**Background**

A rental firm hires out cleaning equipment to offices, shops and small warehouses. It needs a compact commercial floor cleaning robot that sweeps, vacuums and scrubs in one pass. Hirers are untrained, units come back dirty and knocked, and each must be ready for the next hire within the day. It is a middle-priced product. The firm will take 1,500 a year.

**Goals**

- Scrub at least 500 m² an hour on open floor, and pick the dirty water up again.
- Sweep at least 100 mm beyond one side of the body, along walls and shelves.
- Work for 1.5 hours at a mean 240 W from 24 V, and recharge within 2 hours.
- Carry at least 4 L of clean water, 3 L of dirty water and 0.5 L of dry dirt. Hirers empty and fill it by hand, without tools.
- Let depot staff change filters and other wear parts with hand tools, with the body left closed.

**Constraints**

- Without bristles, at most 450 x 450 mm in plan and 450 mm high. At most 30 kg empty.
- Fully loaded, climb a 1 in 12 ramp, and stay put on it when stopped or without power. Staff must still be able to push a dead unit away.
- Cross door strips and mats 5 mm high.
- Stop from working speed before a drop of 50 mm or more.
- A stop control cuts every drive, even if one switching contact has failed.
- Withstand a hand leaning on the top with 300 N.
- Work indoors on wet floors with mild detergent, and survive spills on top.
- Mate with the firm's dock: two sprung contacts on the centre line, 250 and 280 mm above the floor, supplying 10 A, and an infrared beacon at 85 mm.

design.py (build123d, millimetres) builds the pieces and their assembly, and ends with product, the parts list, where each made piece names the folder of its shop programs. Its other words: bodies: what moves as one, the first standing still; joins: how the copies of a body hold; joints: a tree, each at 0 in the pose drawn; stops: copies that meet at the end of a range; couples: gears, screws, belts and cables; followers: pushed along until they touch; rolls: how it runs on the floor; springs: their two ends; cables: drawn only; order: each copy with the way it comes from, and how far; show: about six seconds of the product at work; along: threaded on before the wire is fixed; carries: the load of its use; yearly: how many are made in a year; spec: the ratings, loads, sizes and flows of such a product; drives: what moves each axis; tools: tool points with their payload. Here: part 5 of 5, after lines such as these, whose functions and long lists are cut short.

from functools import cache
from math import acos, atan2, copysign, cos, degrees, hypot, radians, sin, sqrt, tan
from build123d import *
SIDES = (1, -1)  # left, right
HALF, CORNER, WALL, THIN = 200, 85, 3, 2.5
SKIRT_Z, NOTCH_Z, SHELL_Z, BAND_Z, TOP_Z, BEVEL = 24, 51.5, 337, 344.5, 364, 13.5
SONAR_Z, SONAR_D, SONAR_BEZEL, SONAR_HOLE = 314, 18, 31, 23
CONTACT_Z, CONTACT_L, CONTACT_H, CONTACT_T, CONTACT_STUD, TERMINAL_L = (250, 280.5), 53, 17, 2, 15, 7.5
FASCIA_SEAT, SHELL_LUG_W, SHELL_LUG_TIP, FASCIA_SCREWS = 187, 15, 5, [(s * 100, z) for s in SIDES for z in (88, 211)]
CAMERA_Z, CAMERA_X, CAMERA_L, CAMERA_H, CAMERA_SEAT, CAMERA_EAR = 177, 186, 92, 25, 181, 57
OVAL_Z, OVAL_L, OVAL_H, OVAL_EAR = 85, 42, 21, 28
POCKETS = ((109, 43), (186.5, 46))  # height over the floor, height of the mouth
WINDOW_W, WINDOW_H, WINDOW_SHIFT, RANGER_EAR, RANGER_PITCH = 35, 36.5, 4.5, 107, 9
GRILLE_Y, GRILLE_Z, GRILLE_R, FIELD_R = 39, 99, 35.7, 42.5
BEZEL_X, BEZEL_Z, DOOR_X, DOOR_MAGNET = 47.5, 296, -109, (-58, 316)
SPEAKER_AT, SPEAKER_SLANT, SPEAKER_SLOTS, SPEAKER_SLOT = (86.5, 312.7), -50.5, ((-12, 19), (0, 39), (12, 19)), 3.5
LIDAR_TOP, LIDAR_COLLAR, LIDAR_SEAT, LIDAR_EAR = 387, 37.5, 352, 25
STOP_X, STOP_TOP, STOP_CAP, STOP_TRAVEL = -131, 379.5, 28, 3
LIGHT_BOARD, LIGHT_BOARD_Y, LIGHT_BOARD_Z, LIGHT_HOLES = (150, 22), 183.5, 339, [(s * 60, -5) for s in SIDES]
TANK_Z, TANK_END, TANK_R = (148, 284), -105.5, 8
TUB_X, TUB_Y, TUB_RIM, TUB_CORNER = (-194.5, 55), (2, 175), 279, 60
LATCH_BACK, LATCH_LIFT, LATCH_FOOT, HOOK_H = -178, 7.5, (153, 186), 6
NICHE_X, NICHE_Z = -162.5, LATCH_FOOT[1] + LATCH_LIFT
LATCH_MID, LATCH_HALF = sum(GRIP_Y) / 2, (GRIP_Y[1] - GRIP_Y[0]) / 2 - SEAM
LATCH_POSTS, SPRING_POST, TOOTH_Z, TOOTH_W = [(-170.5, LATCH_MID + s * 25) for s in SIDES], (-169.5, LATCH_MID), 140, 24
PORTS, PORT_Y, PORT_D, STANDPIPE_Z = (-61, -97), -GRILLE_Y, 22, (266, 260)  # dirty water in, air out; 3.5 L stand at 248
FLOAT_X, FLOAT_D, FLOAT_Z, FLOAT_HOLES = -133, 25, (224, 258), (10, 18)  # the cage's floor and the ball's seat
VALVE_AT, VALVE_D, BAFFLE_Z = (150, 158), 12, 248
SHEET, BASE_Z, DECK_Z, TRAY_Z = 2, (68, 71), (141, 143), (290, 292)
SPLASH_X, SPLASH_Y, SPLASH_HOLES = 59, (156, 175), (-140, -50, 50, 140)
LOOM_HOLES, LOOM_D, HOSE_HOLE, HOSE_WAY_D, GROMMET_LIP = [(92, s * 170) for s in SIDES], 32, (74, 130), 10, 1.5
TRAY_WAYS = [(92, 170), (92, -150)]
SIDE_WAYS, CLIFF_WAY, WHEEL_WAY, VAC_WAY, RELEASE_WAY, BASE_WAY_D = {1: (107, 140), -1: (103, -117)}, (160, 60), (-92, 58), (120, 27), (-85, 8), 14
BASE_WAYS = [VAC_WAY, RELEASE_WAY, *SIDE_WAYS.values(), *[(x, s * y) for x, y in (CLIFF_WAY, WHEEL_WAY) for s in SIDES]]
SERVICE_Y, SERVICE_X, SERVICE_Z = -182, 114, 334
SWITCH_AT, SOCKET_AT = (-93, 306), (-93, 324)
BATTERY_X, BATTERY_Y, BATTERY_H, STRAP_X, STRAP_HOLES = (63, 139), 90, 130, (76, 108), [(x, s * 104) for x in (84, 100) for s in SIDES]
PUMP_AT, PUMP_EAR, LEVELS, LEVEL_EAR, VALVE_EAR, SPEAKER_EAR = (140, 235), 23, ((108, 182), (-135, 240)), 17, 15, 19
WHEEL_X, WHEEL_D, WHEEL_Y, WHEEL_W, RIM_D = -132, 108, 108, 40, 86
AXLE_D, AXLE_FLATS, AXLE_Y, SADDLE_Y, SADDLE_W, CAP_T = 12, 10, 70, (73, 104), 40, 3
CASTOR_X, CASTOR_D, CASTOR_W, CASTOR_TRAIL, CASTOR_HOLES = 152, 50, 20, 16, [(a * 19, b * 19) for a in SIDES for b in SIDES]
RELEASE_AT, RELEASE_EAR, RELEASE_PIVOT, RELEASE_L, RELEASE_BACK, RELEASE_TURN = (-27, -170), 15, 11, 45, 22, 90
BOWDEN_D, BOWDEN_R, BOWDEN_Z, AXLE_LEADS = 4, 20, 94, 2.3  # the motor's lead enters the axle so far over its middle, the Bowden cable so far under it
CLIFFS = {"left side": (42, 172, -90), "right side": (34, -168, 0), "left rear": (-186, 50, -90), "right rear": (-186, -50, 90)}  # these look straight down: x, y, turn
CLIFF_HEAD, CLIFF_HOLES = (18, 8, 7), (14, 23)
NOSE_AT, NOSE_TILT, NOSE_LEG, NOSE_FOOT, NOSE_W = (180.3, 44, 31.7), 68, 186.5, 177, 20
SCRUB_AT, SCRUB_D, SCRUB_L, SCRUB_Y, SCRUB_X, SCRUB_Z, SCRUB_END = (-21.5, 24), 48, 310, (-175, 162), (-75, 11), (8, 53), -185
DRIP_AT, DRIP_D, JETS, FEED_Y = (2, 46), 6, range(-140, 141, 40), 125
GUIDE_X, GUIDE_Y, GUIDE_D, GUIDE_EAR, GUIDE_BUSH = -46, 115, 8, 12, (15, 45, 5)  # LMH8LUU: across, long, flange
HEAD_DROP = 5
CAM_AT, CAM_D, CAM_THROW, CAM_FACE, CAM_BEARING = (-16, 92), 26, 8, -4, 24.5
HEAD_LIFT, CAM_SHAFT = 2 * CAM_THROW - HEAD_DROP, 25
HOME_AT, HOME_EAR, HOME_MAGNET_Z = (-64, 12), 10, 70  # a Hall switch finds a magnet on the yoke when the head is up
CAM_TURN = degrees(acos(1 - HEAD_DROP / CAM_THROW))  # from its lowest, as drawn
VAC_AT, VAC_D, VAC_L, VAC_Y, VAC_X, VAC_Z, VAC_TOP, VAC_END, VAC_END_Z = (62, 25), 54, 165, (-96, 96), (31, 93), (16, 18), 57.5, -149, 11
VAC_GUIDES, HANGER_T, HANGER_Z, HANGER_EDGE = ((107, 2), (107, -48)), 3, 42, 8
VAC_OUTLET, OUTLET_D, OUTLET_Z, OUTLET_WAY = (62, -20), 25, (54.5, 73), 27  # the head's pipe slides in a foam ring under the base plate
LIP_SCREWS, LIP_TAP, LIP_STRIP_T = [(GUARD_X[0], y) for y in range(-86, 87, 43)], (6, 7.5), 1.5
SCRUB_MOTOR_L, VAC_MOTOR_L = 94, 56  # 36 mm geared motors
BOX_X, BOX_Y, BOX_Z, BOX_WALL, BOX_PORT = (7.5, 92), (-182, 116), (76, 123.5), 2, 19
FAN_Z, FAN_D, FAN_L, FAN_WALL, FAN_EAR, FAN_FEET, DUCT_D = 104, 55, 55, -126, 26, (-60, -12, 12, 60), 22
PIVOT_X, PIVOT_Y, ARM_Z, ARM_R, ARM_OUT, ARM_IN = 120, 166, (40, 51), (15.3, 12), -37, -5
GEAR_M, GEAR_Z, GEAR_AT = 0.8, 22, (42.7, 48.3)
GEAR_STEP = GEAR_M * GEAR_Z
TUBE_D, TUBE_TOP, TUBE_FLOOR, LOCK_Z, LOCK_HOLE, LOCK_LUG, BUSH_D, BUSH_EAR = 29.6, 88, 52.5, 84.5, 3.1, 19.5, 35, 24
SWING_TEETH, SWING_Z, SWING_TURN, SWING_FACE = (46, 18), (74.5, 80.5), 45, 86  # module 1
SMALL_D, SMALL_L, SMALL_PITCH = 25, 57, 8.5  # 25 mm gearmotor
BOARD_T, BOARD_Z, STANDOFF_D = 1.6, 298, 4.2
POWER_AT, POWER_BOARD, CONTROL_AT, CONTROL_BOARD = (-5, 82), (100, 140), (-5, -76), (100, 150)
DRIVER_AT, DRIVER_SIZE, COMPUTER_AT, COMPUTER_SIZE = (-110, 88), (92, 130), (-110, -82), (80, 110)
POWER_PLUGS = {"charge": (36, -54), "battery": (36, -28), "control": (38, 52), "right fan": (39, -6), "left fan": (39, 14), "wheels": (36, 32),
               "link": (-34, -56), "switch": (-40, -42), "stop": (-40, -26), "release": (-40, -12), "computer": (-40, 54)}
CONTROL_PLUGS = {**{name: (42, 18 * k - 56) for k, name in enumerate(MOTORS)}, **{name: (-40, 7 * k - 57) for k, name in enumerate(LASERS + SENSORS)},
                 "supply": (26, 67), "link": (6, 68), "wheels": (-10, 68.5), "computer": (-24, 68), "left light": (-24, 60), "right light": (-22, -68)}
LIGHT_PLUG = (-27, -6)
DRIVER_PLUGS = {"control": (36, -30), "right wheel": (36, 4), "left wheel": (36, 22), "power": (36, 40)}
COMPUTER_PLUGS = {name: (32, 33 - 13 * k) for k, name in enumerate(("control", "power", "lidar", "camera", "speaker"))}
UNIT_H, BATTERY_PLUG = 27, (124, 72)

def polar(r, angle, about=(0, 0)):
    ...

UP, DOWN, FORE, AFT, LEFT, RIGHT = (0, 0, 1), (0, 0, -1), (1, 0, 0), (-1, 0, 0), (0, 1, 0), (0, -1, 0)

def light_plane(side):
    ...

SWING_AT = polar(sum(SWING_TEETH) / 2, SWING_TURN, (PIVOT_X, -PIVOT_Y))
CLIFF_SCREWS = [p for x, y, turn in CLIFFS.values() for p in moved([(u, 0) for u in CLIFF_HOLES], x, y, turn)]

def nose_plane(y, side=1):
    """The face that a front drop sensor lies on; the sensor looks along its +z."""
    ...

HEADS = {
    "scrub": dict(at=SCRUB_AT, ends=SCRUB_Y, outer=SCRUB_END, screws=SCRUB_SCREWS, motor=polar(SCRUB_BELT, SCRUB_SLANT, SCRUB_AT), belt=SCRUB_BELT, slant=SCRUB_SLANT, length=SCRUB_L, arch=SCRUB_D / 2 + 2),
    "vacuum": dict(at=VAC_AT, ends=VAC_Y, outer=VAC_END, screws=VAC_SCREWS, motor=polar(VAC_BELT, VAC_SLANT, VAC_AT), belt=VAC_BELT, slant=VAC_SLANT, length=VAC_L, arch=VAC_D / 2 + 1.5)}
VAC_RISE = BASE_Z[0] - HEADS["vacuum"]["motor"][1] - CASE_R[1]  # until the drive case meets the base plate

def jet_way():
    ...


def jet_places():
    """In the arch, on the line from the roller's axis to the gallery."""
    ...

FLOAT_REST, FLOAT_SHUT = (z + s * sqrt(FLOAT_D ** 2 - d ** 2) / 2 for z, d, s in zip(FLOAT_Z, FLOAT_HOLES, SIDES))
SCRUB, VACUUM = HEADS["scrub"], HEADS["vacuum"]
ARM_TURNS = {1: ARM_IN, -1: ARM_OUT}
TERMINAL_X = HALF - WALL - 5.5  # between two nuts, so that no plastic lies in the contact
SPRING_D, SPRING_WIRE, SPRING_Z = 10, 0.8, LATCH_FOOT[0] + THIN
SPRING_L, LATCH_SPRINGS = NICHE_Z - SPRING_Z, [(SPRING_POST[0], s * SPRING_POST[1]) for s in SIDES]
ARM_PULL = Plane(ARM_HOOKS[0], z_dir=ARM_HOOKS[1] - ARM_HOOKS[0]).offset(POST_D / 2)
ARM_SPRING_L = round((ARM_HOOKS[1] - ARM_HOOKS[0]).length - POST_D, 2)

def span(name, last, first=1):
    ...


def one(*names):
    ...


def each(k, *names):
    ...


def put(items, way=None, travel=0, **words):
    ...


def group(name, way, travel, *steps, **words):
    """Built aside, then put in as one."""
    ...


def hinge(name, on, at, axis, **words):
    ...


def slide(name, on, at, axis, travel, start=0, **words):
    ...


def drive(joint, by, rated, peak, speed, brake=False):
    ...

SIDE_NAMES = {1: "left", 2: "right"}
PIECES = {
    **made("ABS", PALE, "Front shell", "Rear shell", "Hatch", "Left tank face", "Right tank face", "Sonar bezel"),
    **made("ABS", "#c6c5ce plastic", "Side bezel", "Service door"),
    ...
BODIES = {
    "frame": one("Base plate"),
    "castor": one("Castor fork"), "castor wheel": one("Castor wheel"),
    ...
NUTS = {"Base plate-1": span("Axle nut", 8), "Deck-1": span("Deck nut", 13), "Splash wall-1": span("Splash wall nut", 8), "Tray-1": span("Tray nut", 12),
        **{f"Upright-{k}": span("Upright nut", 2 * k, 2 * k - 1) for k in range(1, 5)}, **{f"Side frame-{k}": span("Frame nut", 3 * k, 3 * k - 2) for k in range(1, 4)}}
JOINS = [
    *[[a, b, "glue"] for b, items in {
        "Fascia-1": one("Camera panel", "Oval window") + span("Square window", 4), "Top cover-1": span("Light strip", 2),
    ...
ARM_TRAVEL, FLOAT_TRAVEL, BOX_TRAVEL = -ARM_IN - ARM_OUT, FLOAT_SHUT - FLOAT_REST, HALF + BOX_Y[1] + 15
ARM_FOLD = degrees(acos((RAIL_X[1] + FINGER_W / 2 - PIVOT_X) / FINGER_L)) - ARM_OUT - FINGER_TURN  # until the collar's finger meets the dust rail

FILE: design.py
JOINTS = [
    hinge("castor", "frame", (CASTOR_X, 0, 57), UP), hinge("castor wheel", "castor", (CASTOR_X - CASTOR_TRAIL, 0, CASTOR_D / 2), LEFT),
    hinge("lift cam", "frame", (CAM_AT[0], 0, CAM_AT[1]), LEFT, range=[-CAM_TURN, 180 - CAM_TURN]),
    # At work the cam stands at its lowest and the head rides on the floor; it goes below 0 only over a dip
    slide("scrub head", "frame", (GUIDE_X, 0, BASE_Z[1]), UP, BASE_Z[0] - SCRUB_Z[1], start=-HEAD_DROP),
    # The floor carries the vacuum head, on its tufts; it goes below 0 only as they wear, over a dip, or with the castor on a mat's edge.
    slide("vacuum head", "frame", (*VAC_GUIDES[0], BASE_Z[1]), UP, VAC_RISE, start=-HEAD_DROP, holds_by="load"),
    *[hinge(f"{name} {part}", f"{name} head", (head[centre][0], head["ends"][1], head[centre][1]), LEFT) for name, head in HEADS.items() for part, centre in (("roller", "at"), ("motor", "motor"))],
    hinge("brush arm", "frame", (PIVOT_X, -PIVOT_Y, 60), UP, range=[0, ARM_FOLD]),
    hinge("swing gear", "frame", (PIVOT_X, -PIVOT_Y, SWING_Z[0]), UP, range=[0, ARM_TRAVEL]), hinge("swing motor", "frame", (*SWING_AT, SWING_FACE), UP),
    # Hatch and door stick by their magnets, 12 N each
    slide("hatch", "frame", (0, -HALF, 80), RIGHT, 300, loose=True), slide("service door", "frame", (DOOR_MAGNET[0], -HALF, DOOR_MAGNET[1]), RIGHT, 30, loose=True),
    slide("dust box", "frame", (sum(BOX_X) / 2, 0, BOX_Z[0]), RIGHT, BOX_TRAVEL, comes_out=True, holds_by=["Box gasket-1", "Dust box-1"]),
    hinge("brake release", "frame", (*RELEASE_AT, BASE_Z[1] + RELEASE_PIVOT), FORE, range=[0, RELEASE_TURN], holds_by=one("Release base", "Release lever")),
    slide("stop button", "frame", (STOP_X, 0, TOP_Z), DOWN, STOP_TRAVEL, holds_by=["Stop switch-1", "Stop button-1"]),
]
COUPLES = [
    {"follows": "scrub motor", "drive": "scrub roller", "between": ["Motor pulley-1", "Roller pulley-1"], "belt": "Scrub belt-1"},
    {"follows": "vacuum motor", "drive": "vacuum roller", "between": ["Motor pulley-2", "Roller pulley-2"], "belt": "Vacuum belt-1"},
    {"follows": "swing motor", "drive": "swing gear", "ratio": -SWING_TEETH[0] / SWING_TEETH[1], "between": ["Swing pinion-1", "Swing gear-1"]},
]
DRIVES = [
    drive("scrub roller", one("Scrub motor", "Scrub motor shaft"), 0.9, 2.2, 1800), drive("vacuum roller", one("Vacuum motor", "Vacuum motor shaft"), 0.16, 0.5, 6000),
    drive("swing gear", one("Swing motor", "Swing motor shaft"), 1.0, 1.6, 46), drive("lift cam", one("Lift motor", "Lift motor shaft"), 0.45, 0.7, 120),
]
STOPS = [{"joint": "scrub head", "at": -HEAD_DROP, "between": ["Guide post-1", "Guide bush-1"]}, {"joint": "scrub head", "at": BASE_Z[0] - SCRUB_Z[1], "between": ["Scrub housing-1", "Base plate-1"]},
         {"joint": "vacuum head", "at": -HEAD_DROP, "between": ["Guide post-3", "Guide bush-3"]}, {"joint": "vacuum head", "at": VAC_RISE, "between": ["Vacuum drive case-1", "Base plate-1"]},
         *[{"joint": "brake release", "at": at, "between": one("Release lever", "Release base")} for at in (0, RELEASE_TURN)],
         {"joint": "dust box", "at": 0, "between": ["Dust box-1", "Dust rail-1"]}, {"joint": "brush arm", "at": 0, "between": ["Swing collar-1", "Arm stop-1"]},
         {"joint": "brush arm", "at": ARM_FOLD, "between": ["Swing collar-1", "Dust rail-1"]}, *[{"joint": "float", "at": at, "between": one("Float ball", "Float cage")} for at in (0, FLOAT_TRAVEL)]]
SPRINGS = [{"copy": "Arm spring-1", "from": ["brush arm", list(ARM_PULL.origin)], "to": ["frame", list(ARM_PULL.offset(ARM_SPRING_L).origin)]}]
for k, side in SIDE_NAMES.items():
    s, carrier, tank, tub_name = SIDES[k - 1], ("frame", "brush arm")[k - 1], ("clean tank", "recovery tank")[k - 1], ("Clean tub-1", "Recovery tub-1")[k - 1]
    train = [f"{side} brush motor", f"{side} first idler", f"{side} second idler", f"{side} brush"]
    wheels = [f"Keyed gear-{k}", f"Idler gear-{2 * k - 1}", f"Idler gear-{2 * k}", f"Spindle gear-{k}"]
    BODIES |= {f"{side} wheel": each(k, "Hub rotor", "Tyre"), f"{side} fan": each(k, "Impeller"), f"{side} latch": each(k, "Latch"),
               train[0]: [wheels[0], f"Brush motor shaft-{k}"], train[1]: [wheels[1]], train[2]: [wheels[2]],
               train[3]: [wheels[3], *each(k, "Brush spindle", "Spindle inner ring", "Brush hub", "Bristles", "Brush screw")]}
    JOINS += [[*items, "press"] for items in (
        each(k, "Spindle outer ring", "Arm lid"), each(k, "Drive pin", "Drive stub"), each(k, "Roller pulley", "Drive stub"), each(k, "Fan body", "Fan cradle"),
        *[(ring, f"Drive stub-{k}") for ring in span("Stub inner ring", 2 * k, 2 * k - 1)])]
    # Retaining compound; the shafts' flats carry the torque.
    JOINS += [[*items, "glue"] for items in (each(k, "Spindle inner ring", "Brush spindle"), (wheels[0], f"Brush motor shaft-{k}"), (wheels[3], f"Brush spindle-{k}"),
                                             (f"Motor pulley-{k}", ("Scrub motor shaft-1", "Vacuum motor shaft-1")[k - 1]))]
    JOINTS += [hinge(f"{side} wheel", "frame", (WHEEL_X, s * WHEEL_Y, WHEEL_D / 2), LEFT), hinge(f"{side} fan", "frame", (FAN_WALL - 20, s * GRILLE_Y, FAN_Z), FORE),
               *[hinge(name, carrier, (*polar(n * GEAR_STEP, ARM_TURNS[s], (PIVOT_X, s * PIVOT_Y)), GEAR_AT[0]), UP) for n, name in enumerate(train)],
               slide(tank, "frame", (0, s * TUB_Y[1] / 2, TANK_Z[0]), AFT, 270, comes_out=True, after={f"{side} latch": LATCH_LIFT}),
               slide(f"{side} latch", tank, (LATCH_POSTS[0][0], s * LATCH_MID, LATCH_FOOT[0]), UP, LATCH_LIFT)]
    COUPLES += [{"follows": train[n], "drive": train[n + 1], "ratio": -1, "between": wheels[n:n + 2]} for n in (2, 1, 0)]
    DRIVES += [drive(f"{side} wheel", each(k, "Hub stator", "Hub rotor"), 2, 5, 530, brake=True), drive(f"{side} brush", each(k, "Brush motor", "Brush motor shaft"), 0.2, 0.45, 900),
               drive(f"{side} fan", each(k, "Fan body", "Impeller"), 0.008, 0.02, 400000)]
    STOPS += [{"joint": tank, "at": 0, "between": [tub_name, f"Tank stop-{k}"]}, {"joint": f"{side} latch", "at": 0, "between": [f"Latch-{k}", f"Latch washer-{2 * k}"]},
              {"joint": f"{side} latch", "at": LATCH_LIFT, "between": [f"Latch-{k}", tub_name]}]
    SPRINGS.append({"copy": f"Latch spring-{k}", "from": [f"{side} latch", [*LATCH_SPRINGS[k - 1], SPRING_Z]], "to": [tank, [*LATCH_SPRINGS[k - 1], NICHE_Z]]})
JOINTS.append(slide("float", "recovery tank", (FLOAT_X, PORT_Y, FLOAT_REST), UP, FLOAT_TRAVEL, holds_by="load"))


def clinched(name, way, travel):
    """A Z section gets its nuts, and goes in."""
    return group(name.lower().replace("-", " "), way, travel, put(name), put(NUTS[name], DOWN, 10))


def bearing(name, n):
    return each(n, f"{name} inner ring", f"{name} outer ring")

def head_steps(k, name, screws):
    """Drive case, roller and end block go onto a head's profile."""
    u, v = polar(1, HEADS[name.lower()]["slant"])
    return [*group(f"{name} drive", LEFT, 40, put(f"{name} drive case-1"), put(bearing("Stub", 2 * k), RIGHT, 25), put(bearing("Stub", 2 * k - 1), RIGHT, 25),
                   group(f"{name} stub", RIGHT, 45, put(f"Drive stub-{k}"), put(f"Drive pin-{k}", (u, 0, v), 25)),
                   put(f"Roller pulley-{k}", LEFT, 30)),
            put(screws, LEFT, 35), put(f"{name} roller-1", RIGHT, 360),
            *group(f"{name} end", RIGHT, 30, put(f"{name} end block-1"), put(bearing("Roller", k), LEFT, 20)), put(span(f"{name} block screw", len(screws)), RIGHT, 45)]


def motor_steps(k, name):
    # The endless belt goes over the motor's pulley, and slides onto the roller's, which has no flanges; then the motor is set
    return [put(one(f"{name} motor", f"{name} motor shaft"), path=[[0, -22, 0], [80, 0, 0] if k == 2 else [0, 0, 80]]), put(span("Roller motor screw", 4 * k, 4 * k - 3), LEFT, 30),
            put(f"Motor pulley-{k}", LEFT, 30), put(f"{name} belt-1", in_place="wound"), put(f"{name} belt cover-1", LEFT, 20), put(span("Belt cover screw", 2 * k, 2 * k - 1), LEFT, 20)]


def side_steps(k):
    """A wheel and a brush arm go under the base plate."""
    out = (0, SIDES[k - 1], 0)
    return [put(f"Axle saddle-{k}", DOWN, 30), put(each(k, "Hub stator", "Hub brake", "Hub rotor", "Tyre"), DOWN, 120), put(f"Axle cap-{k}", DOWN, 30), put(span("Axle screw", 4 * k, 4 * k - 3), DOWN, 40),
            put(f"Pivot bush-{k}", DOWN, 30), put(span("Bush screw", 2 * k, 2 * k - 1), DOWN, 30),
            *group(f"arm {k}", DOWN, 80, put(f"Brush arm-{k}"), put(each(k, "Brush motor", "Brush motor shaft"), UP, 55), put(span("Brush motor screw", 2 * k, 2 * k - 1), DOWN, 20),
                   put(f"Keyed gear-{k}", DOWN, 15), put(f"Idler gear-{2 * k - 1}", DOWN, 15), put(f"Idler gear-{2 * k}", DOWN, 15),
                   group(f"lid {k}", DOWN, 20, put(f"Arm lid-{k}"), put(each(k, "Spindle inner ring", "Spindle outer ring"), UP, 15), put(f"Brush spindle-{k}", DOWN, 25), put(f"Spindle gear-{k}", UP, 15)),
                   put(span("Arm lid screw", 4 * k, 4 * k - 3), DOWN, 15)),
            *[put(hub, UP, 50) for hub in (one("Arm collar"), one("Swing gear", "Swing collar"))[k - 1]], put(f"Lock screw-{k}", (*polar(1, ARM_TURNS[out[1]]), 0), 15)]


def nose_steps(k):
    """A front drop sensor goes onto its bracket, and with it under the base plate."""
    n, way = len(CLIFFS) + k, tuple(nose_plane(0).z_dir)
    return group(f"nose {k}", DOWN, 50, put(f"Cliff bracket-{k}"), put(f"Cliff sensor-{n}", way, 15), put(span("Cliff screw", 2 * n, 2 * n - 1), way, 15))


def tank_steps(k, name, face, *fittings):
    latch = lambda piece: span(piece, 2 * k, 2 * k - 1)
    return group(f"{name} tank", AFT, 280, put(f"{name} tub-1"), put(f"{face} tank face-1", AFT, 100), *fittings,
                 put(f"Latch spring-{k}", DOWN, 50), put(f"Latch-{k}", DOWN, 55), put(latch("Latch washer"), DOWN, 20), put(latch("Latch screw"), DOWN, 25))


ORDER = [
    put("Base plate-1"), put(span("Axle nut", 8) + span("Base grommet", len(BASE_WAYS)), UP, 15), *side_steps(1), put("Collar screw-1", UP, 50), *side_steps(2),
    put(one("Stop spacer", "Spring post", "Spring anchor"), UP, 30), put("Arm stop-1", UP, 30), put("Arm spring-1", UP, 30),
    *group("swing drive", UP, 60, put("Swing bracket-1"), put(one("Swing motor", "Swing motor shaft"), UP, 20), put(span("Swing motor screw", 2), DOWN, 20), put("Swing pinion-1", DOWN, 15)),
    put(span("Swing bracket screw", 2), UP, 80), put(one("Castor plate", "Castor fork", "Castor wheel"), DOWN, 40), put(span("Castor screw", 4), DOWN, 70),
    *group("scrub head", DOWN, 130, put("Scrub housing-1"), put("Gallery plug-1", RIGHT, 15), put("Gallery plug-2", LEFT, 15),
           put(span("Jet", len(JETS)), tuple(-jet_way()), 10), put("Rear squeegee-1", RIGHT, 350), put("Front squeegee-1", RIGHT, 350), put("Feed elbow-1", FORE, 15), head_steps(1, "Scrub", span("Case screw", 3)),
           put(one("Yoke", "Suction pipe"), UP, 20), put(span("Yoke screw", 2), UP, 55), put("Home magnet-1", AFT, 15)),
    put(span("Guide bush", 4) + one("Home switch"), UP, 50), put(span("Guide screw", 8) + span("Home screw", 2), UP, 50), put(span("Guide post", 2), UP, 85), *motor_steps(1, "Scrub"),
    put(span("Cliff sensor", len(CLIFFS)), DOWN, 70), put(span("Cliff screw", len(CLIFF_SCREWS)), DOWN, 70),
    *[step for k in SIDE_NAMES for step in nose_steps(k)], put(span("Cliff bracket screw", 4), UP, 30),
    put(one("Release base", "Release lever"), UP, 30), put(span("Release screw", 2), UP, 70),
    put("Lift bracket-1", UP, 50), put(span("Lift bracket screw", 2), UP, 50),
    put(one("Lift motor", "Lift motor shaft"), path=[[0, -CAM_SHAFT - 2, 0], [0, 0, 60]]), put(span("Lift motor screw", 2), LEFT, 40), put("Lift cam-1", path=[[0, 26, 0], [0, 0, 60]]),
    put("Lift bracket-2", path=[[0, 6, 0], [0, 0, 60]]), put(span("Lift bracket screw", 4, 3), UP, 50),
    put("Fan bracket-1", UP, 40), put(span("Fan bracket screw", 4), UP, 70), put(span("Fan cradle", 2), AFT, 80),
    *[put(each(k, "Fan body", "Impeller"), AFT, 80) for k in SIDE_NAMES], put(span("Fan can", 2), AFT, 80), put(span("Fan screw", 4) + span("Fan seal", 2), AFT, 80),
    put("Wet elbow-1", path=[[12, 0, 0], [0, 0, 60]]), put("Dry duct-1", FORE, 20),
    *group("dust rail", None, 0, put("Dust rail-1"), put("Box gasket-1", UP, 20), put("Box gasket-2", FORE, 20), path=[[2, 0, 0], [0, 0, 70]]), put(span("Rail screw", 2), DOWN, 70), put("Rail key-1", UP, 70),
    put("Outlet seal-1", DOWN, 20),
    *group("vacuum head", DOWN, 80, put("Vacuum housing-1"), put("Outlet pipe-1", UP, 15), put("Vacuum hanger-1", FORE, 20), put(span("Hanger screw", 2), FORE, 30),
           head_steps(2, "Vacuum", span("Case screw", 5, 4)), motor_steps(2, "Vacuum"), put(span("Guard bar", 2), DOWN, 25), put("Vacuum lip-1", DOWN, 30), put("Lip strip-1", DOWN, 30), put(span("Lip screw", len(LIP_SCREWS)), DOWN, 30)),
    put(span("Guide post", 4, 3), UP, 85), put(span("Guide nut", 2), DOWN, 50),
    *[step for name in span("Upright", 4) for step in clinched(name, UP, 40)], put(span("Upright screw", 8), UP, 80),
    *group("deck", UP, 40, put("Deck-1"), put(NUTS["Deck-1"] + span("Port sleeve", 2), DOWN, 20), put(span("Sleeve screw", 4), DOWN, 30), put("Pipe seal-1", DOWN, 10), put(one("Port gasket", "Hose grommet") + span("Loom grommet", 2), UP, 10),
           put(span("Battery stop", 4, 3), AFT, 20), put(span("Glide strip", 4), UP, 10), put(span("Glide screw", 8), UP, 20),
           group("splash wall", UP, 20, put("Splash wall-1"), put(NUTS["Splash wall-1"][:4], UP, 10), put(NUTS["Splash wall-1"][4:], DOWN, 10),
                 put(span("Tank stop", 2), AFT, 25), put(one("Valve socket", "Valve seal"), FORE, 20),
                 put(one("Pump") + span("Level sensor", 2) + span("Battery stop", 2), FORE, 20), put(span("Wall screw", 8), FORE, 65)),
           put(span("Splash wall screw", 4), DOWN, 20), *[clinched(name, UP, 160) for name in span("Side frame", 3)], put(span("Frame screw", 9), UP, 160)),
    put(span("Deck screw", 8), UP, 160), put("Battery-1", UP, 160),
    *group("strap", UP, 150, put("Battery strap-1"), put("Battery pad-1", DOWN, 140)), put(span("Strap screw", 4), UP, 150),
    *group("tray", UP, 30, put("Tray-1"), put(NUTS["Tray-1"] + span("Standoff", 8) + one("Tank keeper"), DOWN, 15), put(span("Keeper screw", 2), DOWN, 20),
           put(span("Loom grommet", 4, 3), UP, 10)), put(span("Tray screw", 13), UP, 50),
    put(one("Side bezel", "Main switch", "Service socket", "Speaker"), RIGHT, 30), put(span("Speaker screw", 2), RIGHT, 20), put(one("Wall sensor", "Socket nut"), LEFT, 20), put(span("Bezel screw", 2), LEFT, 25),
    put(one("Power board", "Control board", "Wheel driver", "Computer"), UP, 50), put(span("Board screw", 8) + span("Unit screw", 8), UP, 50),
    *group("front", FORE, 220, put("Front shell-1"),
           group("fascia", FORE, 50, put("Fascia-1"), put(one("Camera panel", "Oval window") + span("Square window", 4), FORE, 25),
                 put(span("Ranger", 4) + one("Depth camera", "Dock receiver"), AFT, 40), put(span("Sensor screw", 12), AFT, 40)),
           put(span("Fascia screw", 4), AFT, 40), put(one("Chin pad", "Sonar bezel"), FORE, 20), put("Sonar-1", AFT, 30),
           *[group(f"contact {k}", FORE, 20, put(f"Charging contact-{k}"), put(span("Contact stud", 2 * k, 2 * k - 1), AFT, 10)) for k in (1, 2)],
           put(span("Contact washer", 4), AFT, 20), put(span("Contact nut", 4), AFT, 20), put(span("Ring terminal", 2), AFT, 20), put(span("Contact nut", 6, 5), AFT, 20)),
    *group("rear", AFT, 220, put("Rear shell-1"), put("Sonar bezel-2", AFT, 20), put("Sonar-2", FORE, 30)),
    put(span("Shell screw", 4), DOWN, 70), put(span("Pillar", 4), UP, 55),
    *group("top", UP, 50, put("Top cover-1"), [put(f"Light strip-{k}", tuple(light_plane(SIDES[k - 1]).z_dir), 15) for k in SIDE_NAMES], put("Lidar seal-1", DOWN, 20),
           put(span("Light board", 2) + one("Lidar"), DOWN, 50), put(span("Light screw", 4) + span("Lidar screw", 2), DOWN, 30),
           put(one("Stop switch", "Stop button"), UP, 45), put("Stop nut-1", DOWN, 40)),
    put(span("Cover screw", 4), UP, 30), put(span("Screw cap", 4), UP, 10),
    *tank_steps(1, "Clean", "Left", put("Tank valve-1", FORE, 20), put("Clean lid-1", UP, 45),
                group("plug", UP, 20, put("Tank plug-1"), put("Plug seal-1", in_place="wound"))),  # the O-ring is stretched into its groove
    *tank_steps(2, "Recovery", "Right", group("float", UP, 70, put(one("Float cage", "Float ball")), put("Mist filter-1", DOWN, 45)),
                group("recovery lid", UP, 45, put("Recovery lid-1"), put("Recovery seal-1", DOWN, 40))),
    *group("dust box", RIGHT, BOX_TRAVEL, put("Dust box-1"), group("filter", UP, 55, put("Filter-1"), put("Filter seal-1", AFT, 20)), put("Pre-filter-1", UP, 55),
           group("dust lid", UP, 30, put("Dust lid-1"), put("Lid seal-1", DOWN, 35))),
    *group("hatch", RIGHT, 40, put("Hatch-1"), put(span("Magnet", 2), LEFT, 10)), *group("service door", RIGHT, 30, put("Service door-1"), put("Magnet-3", LEFT, 10)),
    put(span("Brush hub", 2), DOWN, 40), put(span("Bristles", 2), DOWN, 40), put(span("Brush screw", 2), DOWN, 30),
]


# ---- Cables

RED, GREY, YELLOW, HOSE = "#b3221c rubber", "#77797d rubber", "#e3b812 rubber", "#e8ecee rubber"
SHEATH, TWIN, TRIPLE = ["black rubber"], [RED, "black rubber"], [RED, "black rubber", YELLOW]  # one sheath round all cores; two leads; supply and signal
ON_BUS, WITH_ENCODER = TRIPLE + [GREY], TWIN + [YELLOW, GREY, "#2f5fa8 rubber", "#2f8a4a rubber"]


def cable(d, *path, cores=SHEATH, end_on=("frame", 0), bend=None):
    """A bundle of diameter d along its corners, bent at 3.4 diameters or the radius given. end_on: the body that carries its far end, and so many of its last bends."""
    path, r = [Vector(p) for p in path], bend or 3.4 * d
    ways = [(b - a).normalized() for a, b in zip(path, path[1:])]
    stations = [("frame", Plane(path[0], z_dir=ways[0]))]
    for k, (corner, before, after) in enumerate(zip(path[1:], ways, ways[1:])):
        body, angle, across = end_on[0] if len(ways) - 1 - k <= end_on[1] else "frame", before.get_angle(after), stations[-1][1].x_dir
        start, steps, axis = corner - before * r * tan(radians(angle / 2)), int(angle / 31) + 1, Axis((0, 0, 0), before.cross(after))
        out = before.rotate(axis, -90) * r
        for a in (angle * n / steps for n in range(steps + 1)):
            stations.append((body, Plane(start - out + out.rotate(axis, a), across.rotate(axis, a), before.rotate(axis, a))))
    stations.append((end_on[0], Plane(path[-1], stations[-1][1].x_dir, ways[-1])))
    core = d if len(cores) == 1 else d / (1 + 1 / sin(radians(180 / len(cores))))
    place = lambda plane, k: plane.from_local_coords(polar((d - core) / 2, 360 * k / len(cores)))
    return [{"d": round(core, 1), "finish": finish, "through": [[body, [round(v, 2) for v in place(plane, k)], [round(v, 3) for v in plane.z_dir]] for body, plane in stations]}
            for k, finish in enumerate(cores)]


def wire(d, plug, z, first, *rest, **words):
    """Rises from its plug to the height z, runs level to over its first corner, and drops."""
    return cable(d, plug, (*plug[:2], z), (*first[:2], z), first, *rest, **words)


def sockets(at, plugs, z):
    return {name: (at[0] + u, at[1] + v, z) for name, (u, v) in plugs.items()}


POWER, CONTROL = sockets(POWER_AT, POWER_PLUGS, BOARD_Z + 4), sockets(CONTROL_AT, CONTROL_PLUGS, BOARD_Z + 4)
DRIVER, COMPUTER = sockets(DRIVER_AT, DRIVER_PLUGS, TRAY_Z[1] + UNIT_H), sockets(COMPUTER_AT, COMPUTER_PLUGS, TRAY_Z[1] + UNIT_H)
DROP_X, LANE_Z = 155.5, 133  # down between battery and camera, then aft between dust box and deck
LEVEL = (314, 321, 327, 334, 341, 348, 355)  # the heights at which cables cross the tray


def lane(y, x):
    return (DROP_X, y, LANE_Z), (x, y, LANE_Z)


def level(z, *places):
    """A loop of slack."""
    return [(*p[:2], z) for p in places]


def side_cables(s, side):
    """What the left (1) and the right side (-1) each have."""
    (x, y), pivot, ranger_x, ranger_y = TRAY_WAYS[s < 0], (PIVOT_X, s * PIVOT_Y), FASCIA_SEAT - 22, s * (RANGER_EAR + 6.5)
    (way_x, way_y), (cliff_x, cliff_y), fan_end, light = SIDE_WAYS[s], CLIFF_WAY, FAN_WALL - 4 - FAN_L, (s * LIGHT_PLUG[0], s * (LIGHT_BOARD_Y + LIGHT_PLUG[1]), LIGHT_BOARD_Z + 4)
    (side_x, side_y, _), (tail_x, tail_y, _), nose, tail_way = CLIFFS[f"{side} side"], CLIFFS[f"{side} rear"], nose_plane(s * NOSE_AT[1]), (WHEEL_WAY[0] + 3.5, s * (WHEEL_WAY[1] + 0.5))
    under, eye, flank, lead_z, pull_z = 60.5, BASE_Z[0] - 4, CLIFF_HEAD[1] / 2, WHEEL_D / 2 + AXLE_LEADS, WHEEL_D / 2 - AXLE_LEADS
    to_the_side = [(side_x + 20, side_y, under), (side_x + flank, side_y, eye)] if s > 0 else [(99, VAC_END - 6, under), (side_x + 12, VAC_END - 6, under), (side_x, side_y + flank, eye)]
    run_z, (down_x, down_y) = BOWDEN_Z + s * 2.1, (RELEASE_WAY[0] + 1, RELEASE_WAY[1] + s * 2.1)
    return [
        wire(4.5, DRIVER[f"{side} wheel"], LEVEL[5], (DROP_X, s * 67, LANE_Z), (WHEEL_WAY[0], s * 62, LANE_Z), (WHEEL_WAY[0], s * 57, lead_z), (WHEEL_X, s * 52, lead_z), (WHEEL_X, s * AXLE_Y, lead_z)),
        cable(BOWDEN_D, (RELEASE_AT[0], RELEASE_AT[1] + RELEASE_BACK, run_z), (RELEASE_AT[0], -78, run_z), (-76, -78, run_z), (down_x, down_y, run_z), (down_x, down_y, pull_z),
              (WHEEL_X, s * 42, pull_z), (WHEEL_X, s * AXLE_Y, pull_z), cores=[GREY], bend=BOWDEN_R),
        wire(2.8, POWER[f"{side} fan"], LEVEL[4], *lane(s * 76.5, -150), (fan_end - 10, s * 80, FAN_Z), (fan_end - 10, s * (GRILLE_Y + 4), FAN_Z), (fan_end, s * (GRILLE_Y + 4), FAN_Z), cores=TRIPLE),
        wire(3, CONTROL[f"{side} brush"], LEVEL[1], (x + 8, y + s * 7, 270), (*pivot, 225), (*pivot, TUBE_FLOOR + SMALL_L), cores=TWIN, end_on=("brush arm" if s < 0 else "frame", 0)),
        wire(2.5, CONTROL[f"{side} side"], LEVEL[2], (x - 2, y + s * 8, 270), (99, s * 163, 200), (99, s * 163, 125), *[(way_x, way_y, z) for z in (100, under)], *to_the_side, cores=TRIPLE),
        wire(2.5, CONTROL[f"{side} cliff"], LEVEL[2], (cliff_x, s * cliff_y, 52), nose.offset(-16).origin, nose.origin, cores=TRIPLE),
        wire(2.5, CONTROL[f"{side} rear"], LEVEL[2], *lane(tail_way[1], tail_way[0]), (*tail_way, 60), (-110, tail_y - s * 6, 60), (tail_x + flank, tail_y, eye), cores=TRIPLE),
        *[wire(2.5, CONTROL[f"{side} {name}"], LEVEL[2], (ranger_x, s * turn, z), (ranger_x, ranger_y, z), cores=ON_BUS) for name, turn, (z, _) in zip(("low", "high"), (88, 95), POCKETS)],
        cable(2.5, CONTROL[f"{side} light"], *level(light[2], CONTROL[f"{side} light"], (light[0] + 85, s * 60), (light[0] + 95, s * 135), (light[0], s * 145)), light, cores=TWIN)]


SCRUB_LEAD, VAC_LEAD = (SCRUB["motor"][0], SCRUB_Y[1] - SCRUB_MOTOR_L, SCRUB["motor"][1]), (VACUUM["motor"][0], VAC_Y[1] - VAC_MOTOR_L, VACUUM["motor"][1])
WALL_X, FEED_X = SPLASH_X + SHEET / 2, SCRUB_X[1] + 8
RELEASE_SWITCH = (RELEASE_AT[0] + 4, RELEASE_AT[1] + RELEASE_BACK - 5, BASE_Z[1] + RELEASE_PIVOT + 19)

# Rails
#   24 V   battery, 19 Ah, 25 A at most, through the 30 A fuse. The charging contacts reach it through a 15 A fuse and an ideal diode, 10 A:
#          they are dead off the dock, and a flat pack charges with the main switch off.
#   +24V   the pack's 21 to 29.4 V through a 3 A fuse and the main switch, 1 A: both converters, the relays' coils, the two light boards,
#          which hold each string of LEDs at 20 mA.
#   VMOT   through relays K1 and K2 in series, 15 A, 25 A peak. K1 closes first and charges the drivers past K2, through 47 ohm, a 0.1 A polyfuse and relay K3.
#          K1's coil hangs on one contact of the stop button, K2's and K3's on the other, so the button and the main switch cut every drive even if one relay welds.
#          The brake release's switch lies ahead of both contacts. The controller reads VMOT, and so tests K1 and K2 at each start.
#   +12V   converter on the power board, 1.2 A: the computer, and from its USB ports lidar, depth camera and service socket; its amplifier drives the speaker.
#   +5V    converter on the control board, 0.7 A: 4 rangers and the wall sensor, on an RS-485 bus to the computer; 6 cliff sensors, 2 sonars,
#          2 level sensors, the scrub head's Hall switch and the dock receiver, each through a divider to an input of its own.
#   +3V3   regulator on the control board, 0.1 A: controller, CAN transceiver, the encoders of the swing and lift motors.
# Drives, all on VMOT
#   hub motors, 2.5 A, 6 A peak each   15 A fuse; wheel driver, commanded over CAN; phases, Hall sensors, encoder and brake in one cable for each.
#                                      The driver's brake outputs lift the 3 N m brakes; their springs hold the robot whenever VMOT is off,
#                                      until the release lever behind the hatch is pulled.
#   suction motors, 3 A each           7.5 A fuse; their own drivers; supply and speed signal from the power board
#   the others                         10 A fuse; a DRV8251A each on the control board, which reports its current, so that the controller finds a jam
#                                      and the swing arm's stop. Limits: scrub 3.5 A, vacuum 3.1 A, side brushes 0.58 A, pump 0.4 A, swing and lift 0.2 A.
BUNDLES = [
    wire(7, POWER["battery"], LEVEL[3], (*BATTERY_PLUG, DECK_Z[1] + BATTERY_H + 8), cores=TWIN),
    *[wire(3, (POWER["charge"][0] + s * 2.5, *POWER["charge"][1:]), LEVEL[3] - (3.5 if s > 0 else 0), (x, CONTACT_STUD + TERMINAL_L, z), (TERMINAL_X - 6, CONTACT_STUD + TERMINAL_L, z), cores=[colour])
      for s, x, z, colour in zip(SIDES, (166, 172), CONTACT_Z, ("black rubber", RED))],
    wire(5.5, POWER["control"], LEVEL[1], CONTROL["supply"], cores=TRIPLE + ["black rubber"]), wire(3, POWER["link"], LEVEL[0], CONTROL["link"], cores=[GREY]),
    wire(5.6, POWER["wheels"], LEVEL[4], DRIVER["power"], cores=TWIN), wire(3, POWER["computer"], LEVEL[4], COMPUTER["power"], cores=TWIN),
    wire(2.5, CONTROL["wheels"], LEVEL[3], DRIVER["control"], cores=TRIPLE), wire(3, CONTROL["computer"], LEVEL[3], COMPUTER["control"], cores=ON_BUS + ["#2f8a4a rubber"]),
    cable(3, POWER["switch"], (*POWER["switch"][:2], LEVEL[1]), (-62, 20, LEVEL[1]), (-62, -140, LEVEL[1]), (SWITCH_AT[0], -150, SWITCH_AT[1]), (SWITCH_AT[0], SERVICE_Y + 17.1, SWITCH_AT[1]), cores=TWIN),
    cable(3, POWER["stop"], *level(338, POWER["stop"], (-100, 140), (-150, 100), (-95, 30), (STOP_X + 30, 0), (STOP_X + 10, 0)), cores=[YELLOW, YELLOW, GREY, GREY]),
    *side_cables(1, "left"), *side_cables(-1, "right"),
    wire(3.5, CONTROL["scrub"], LEVEL[1], *lane(54, -62), (-62, 55.5, SCRUB_LEAD[2]), (SCRUB_LEAD[0], 55.5, SCRUB_LEAD[2]), SCRUB_LEAD, cores=TWIN, end_on=("scrub head", 1)),
    wire(3.5, CONTROL["vacuum"], LEVEL[1], *lane(VAC_WAY[1], VAC_LEAD[0]), (VAC_LEAD[0], VAC_WAY[1], VAC_LEAD[2]), VAC_LEAD, cores=TWIN, end_on=("vacuum head", 1)),
    wire(2.5, POWER["release"], LEVEL[2], *lane(-82, -12), (-12, RELEASE_SWITCH[1] + 15, LANE_Z), (*RELEASE_SWITCH[:2], LANE_Z - 15), RELEASE_SWITCH, cores=[YELLOW, YELLOW]),
    wire(3, CONTROL["lift"], LEVEL[1], *lane(-72, CAM_AT[0]), (CAM_AT[0], -72, CAM_AT[1]), (CAM_AT[0], CAM_FACE - SMALL_L, CAM_AT[1]), cores=WITH_ENCODER),
    wire(3, CONTROL["swing"], LEVEL[1], (101, -147, 270), (*SWING_AT, 215), (*SWING_AT, SWING_FACE + SMALL_L), cores=WITH_ENCODER),
    wire(3, CONTROL["pump"], LEVEL[1], (130, 95, 275), (130, *PUMP_AT), (WALL_X + 58, *PUMP_AT), cores=TWIN),
    wire(2.5, CONTROL["left level"], LEVEL[2], (82, 97, 275), (82, LEVELS[0][0], 245), (82, *LEVELS[0]), (WALL_X + 10, *LEVELS[0]), cores=TRIPLE),
    wire(2.5, CONTROL["right level"], LEVEL[2], (85, -143, 275), (85, *LEVELS[1]), (WALL_X + 10, *LEVELS[1]), cores=TRIPLE),
    wire(2.5, CONTROL["lift top"], LEVEL[2], *lane(HOME_AT[1], HOME_AT[0]), (*HOME_AT, HOME_MAGNET_Z + HEAD_LIFT + 4), cores=TRIPLE),
    wire(2.5, CONTROL["dock"], LEVEL[2], (DROP_X, -8, 120), (DROP_X, 0, OVAL_Z), (FASCIA_SEAT - 6, 0, OVAL_Z), cores=TRIPLE),
    cable(2.5, CONTROL["front sonar"], (*CONTROL["front sonar"][:2], LEVEL[2]), (150, -3, LEVEL[2]), (166, 0, SONAR_Z), (HALF - 22, 0, SONAR_Z), cores=TRIPLE),
    cable(2.5, CONTROL["rear sonar"], (*CONTROL["rear sonar"][:2], SONAR_Z), (-75, 0, SONAR_Z), (22 - HALF, 0, SONAR_Z), cores=TRIPLE),
    cable(2.5, CONTROL["wall"], (*CONTROL["wall"][:2], LEVEL[1]), (-29, -157, LEVEL[1]), (-29, SERVICE_Y + SHEET + 13, LEVEL[1]), cores=ON_BUS),
    wire(3.5, COMPUTER["camera"], LEVEL[6], (168, -25, CAMERA_Z + CAMERA_H / 2 - 0.2)), wire(2.5, COMPUTER["speaker"], LEVEL[3], (SPEAKER_AT[0], SERVICE_Y + 4.5, SPEAKER_AT[1] + 9), cores=TWIN),
    cable(2.5, COMPUTER["lidar"], *level(LIDAR_SEAT - 2, COMPUTER["lidar"], (-150, -90), (-110, -150), (-50, -50), (-40, 0), (-19.5, 0))),
    cable(3, (SOCKET_AT[0], COMPUTER_AT[1] - COMPUTER_SIZE[1] / 2 + 13, 314), (SOCKET_AT[0], -134, 314), (SOCKET_AT[0], -156, SOCKET_AT[1]), (SOCKET_AT[0], SERVICE_Y + 16, SOCKET_AT[1])),
    # The feed hose: from the tank's coupling to the pump, and on to the scrub head.
    cable(6, (WALL_X + 14, VALVE_AT[0], VALVE_AT[1] + 19), (WALL_X + 14, VALVE_AT[0], PUMP_AT[1] - 25), cores=[HOSE]),
    cable(6, (*HOSE_HOLE, PUMP_AT[1] - 25), (*HOSE_HOLE, 118), (FEED_X, 170, 100), (FEED_X, 168, DRIP_AT[1]), (FEED_X, FEED_Y + 14, DRIP_AT[1]), cores=[HOSE], end_on=("scrub head", 1)),
]
CABLES = [core for bundle in BUNDLES for core in bundle]

WORKING = {"left brush": -720, "right brush": 720, "scrub roller": 900, "vacuum roller": 1440, "left fan": 1800, "right fan": 1800}

product = {
    "name": "Commercial floor cleaning robot",
    "yearly": 1500,
    "pieces": PIECES,
    "bodies": BODIES,
    "joins": JOINS,
    "joints": JOINTS,
    "stops": STOPS,
    "couples": COUPLES,
    "followers": [{"joint": "scrub head", "between": ["Yoke-1", "Lift cam-1"], "toward": -1}, {"joint": "brush arm", "between": ["Swing collar-1", "Swing gear-1"], "toward": -1}],
    "springs": SPRINGS,
    "drives": DRIVES,
    "rolls": {"along": FORE, "wheels": [["left wheel", "Tyre-1"], ["right wheel", "Tyre-2"], ["castor wheel", "Castor wheel-1"]]},
    "tools": [{"on": "Deck-1", "at": [-70, 0, 215], "payload_kg": 8.5}],
    "carries": [{"on": ["Clean tub-1"], "newtons": 49}, {"on": ["Recovery tub-1"], "newtons": 35}],
    "cables": CABLES,
    "order": ORDER,
    "show": [
        {"move": {"lift cam": 180 - CAM_TURN, "swing gear": ARM_TRAVEL, "roll": -150}, "seconds": 1.2},
        {"light": True, "seconds": 0.3},
        {"move": {"lift cam": 0, "roll": -50, **WORKING}, "seconds": 1.5, "steady": True},
        {"move": {"swing gear": 0, "roll": 200, **{joint: 3 * turn for joint, turn in WORKING.items()}}, "seconds": 3, "steady": True},
    ],
    "spec": {"grams": 27900, "volts": 24, "watts": 240, "run_hours": 1.5, "flows": [
        {"of": "air", "bar": 0.15, "in": [*VAC_OUTLET, BASE_Z[0] - 1], "out": [FAN_WALL + 1, GRILLE_Y, FAN_Z]},
        {"of": "air", "bar": 0.15, "in": [PORTS[0], PORT_Y, SCRUB_Z[1]], "out": [FAN_WALL + 1, PORT_Y, FAN_Z], "open": {"float": 0}, "shut": {"float": FLOAT_TRAVEL}},
        {"of": "water", "bar": 0.5, "in": [FEED_X, FEED_Y + 12, DRIP_AT[1]], "out": [round(v, 2) for v in jet_places()[0].offset(-0.4).origin]}]},
}
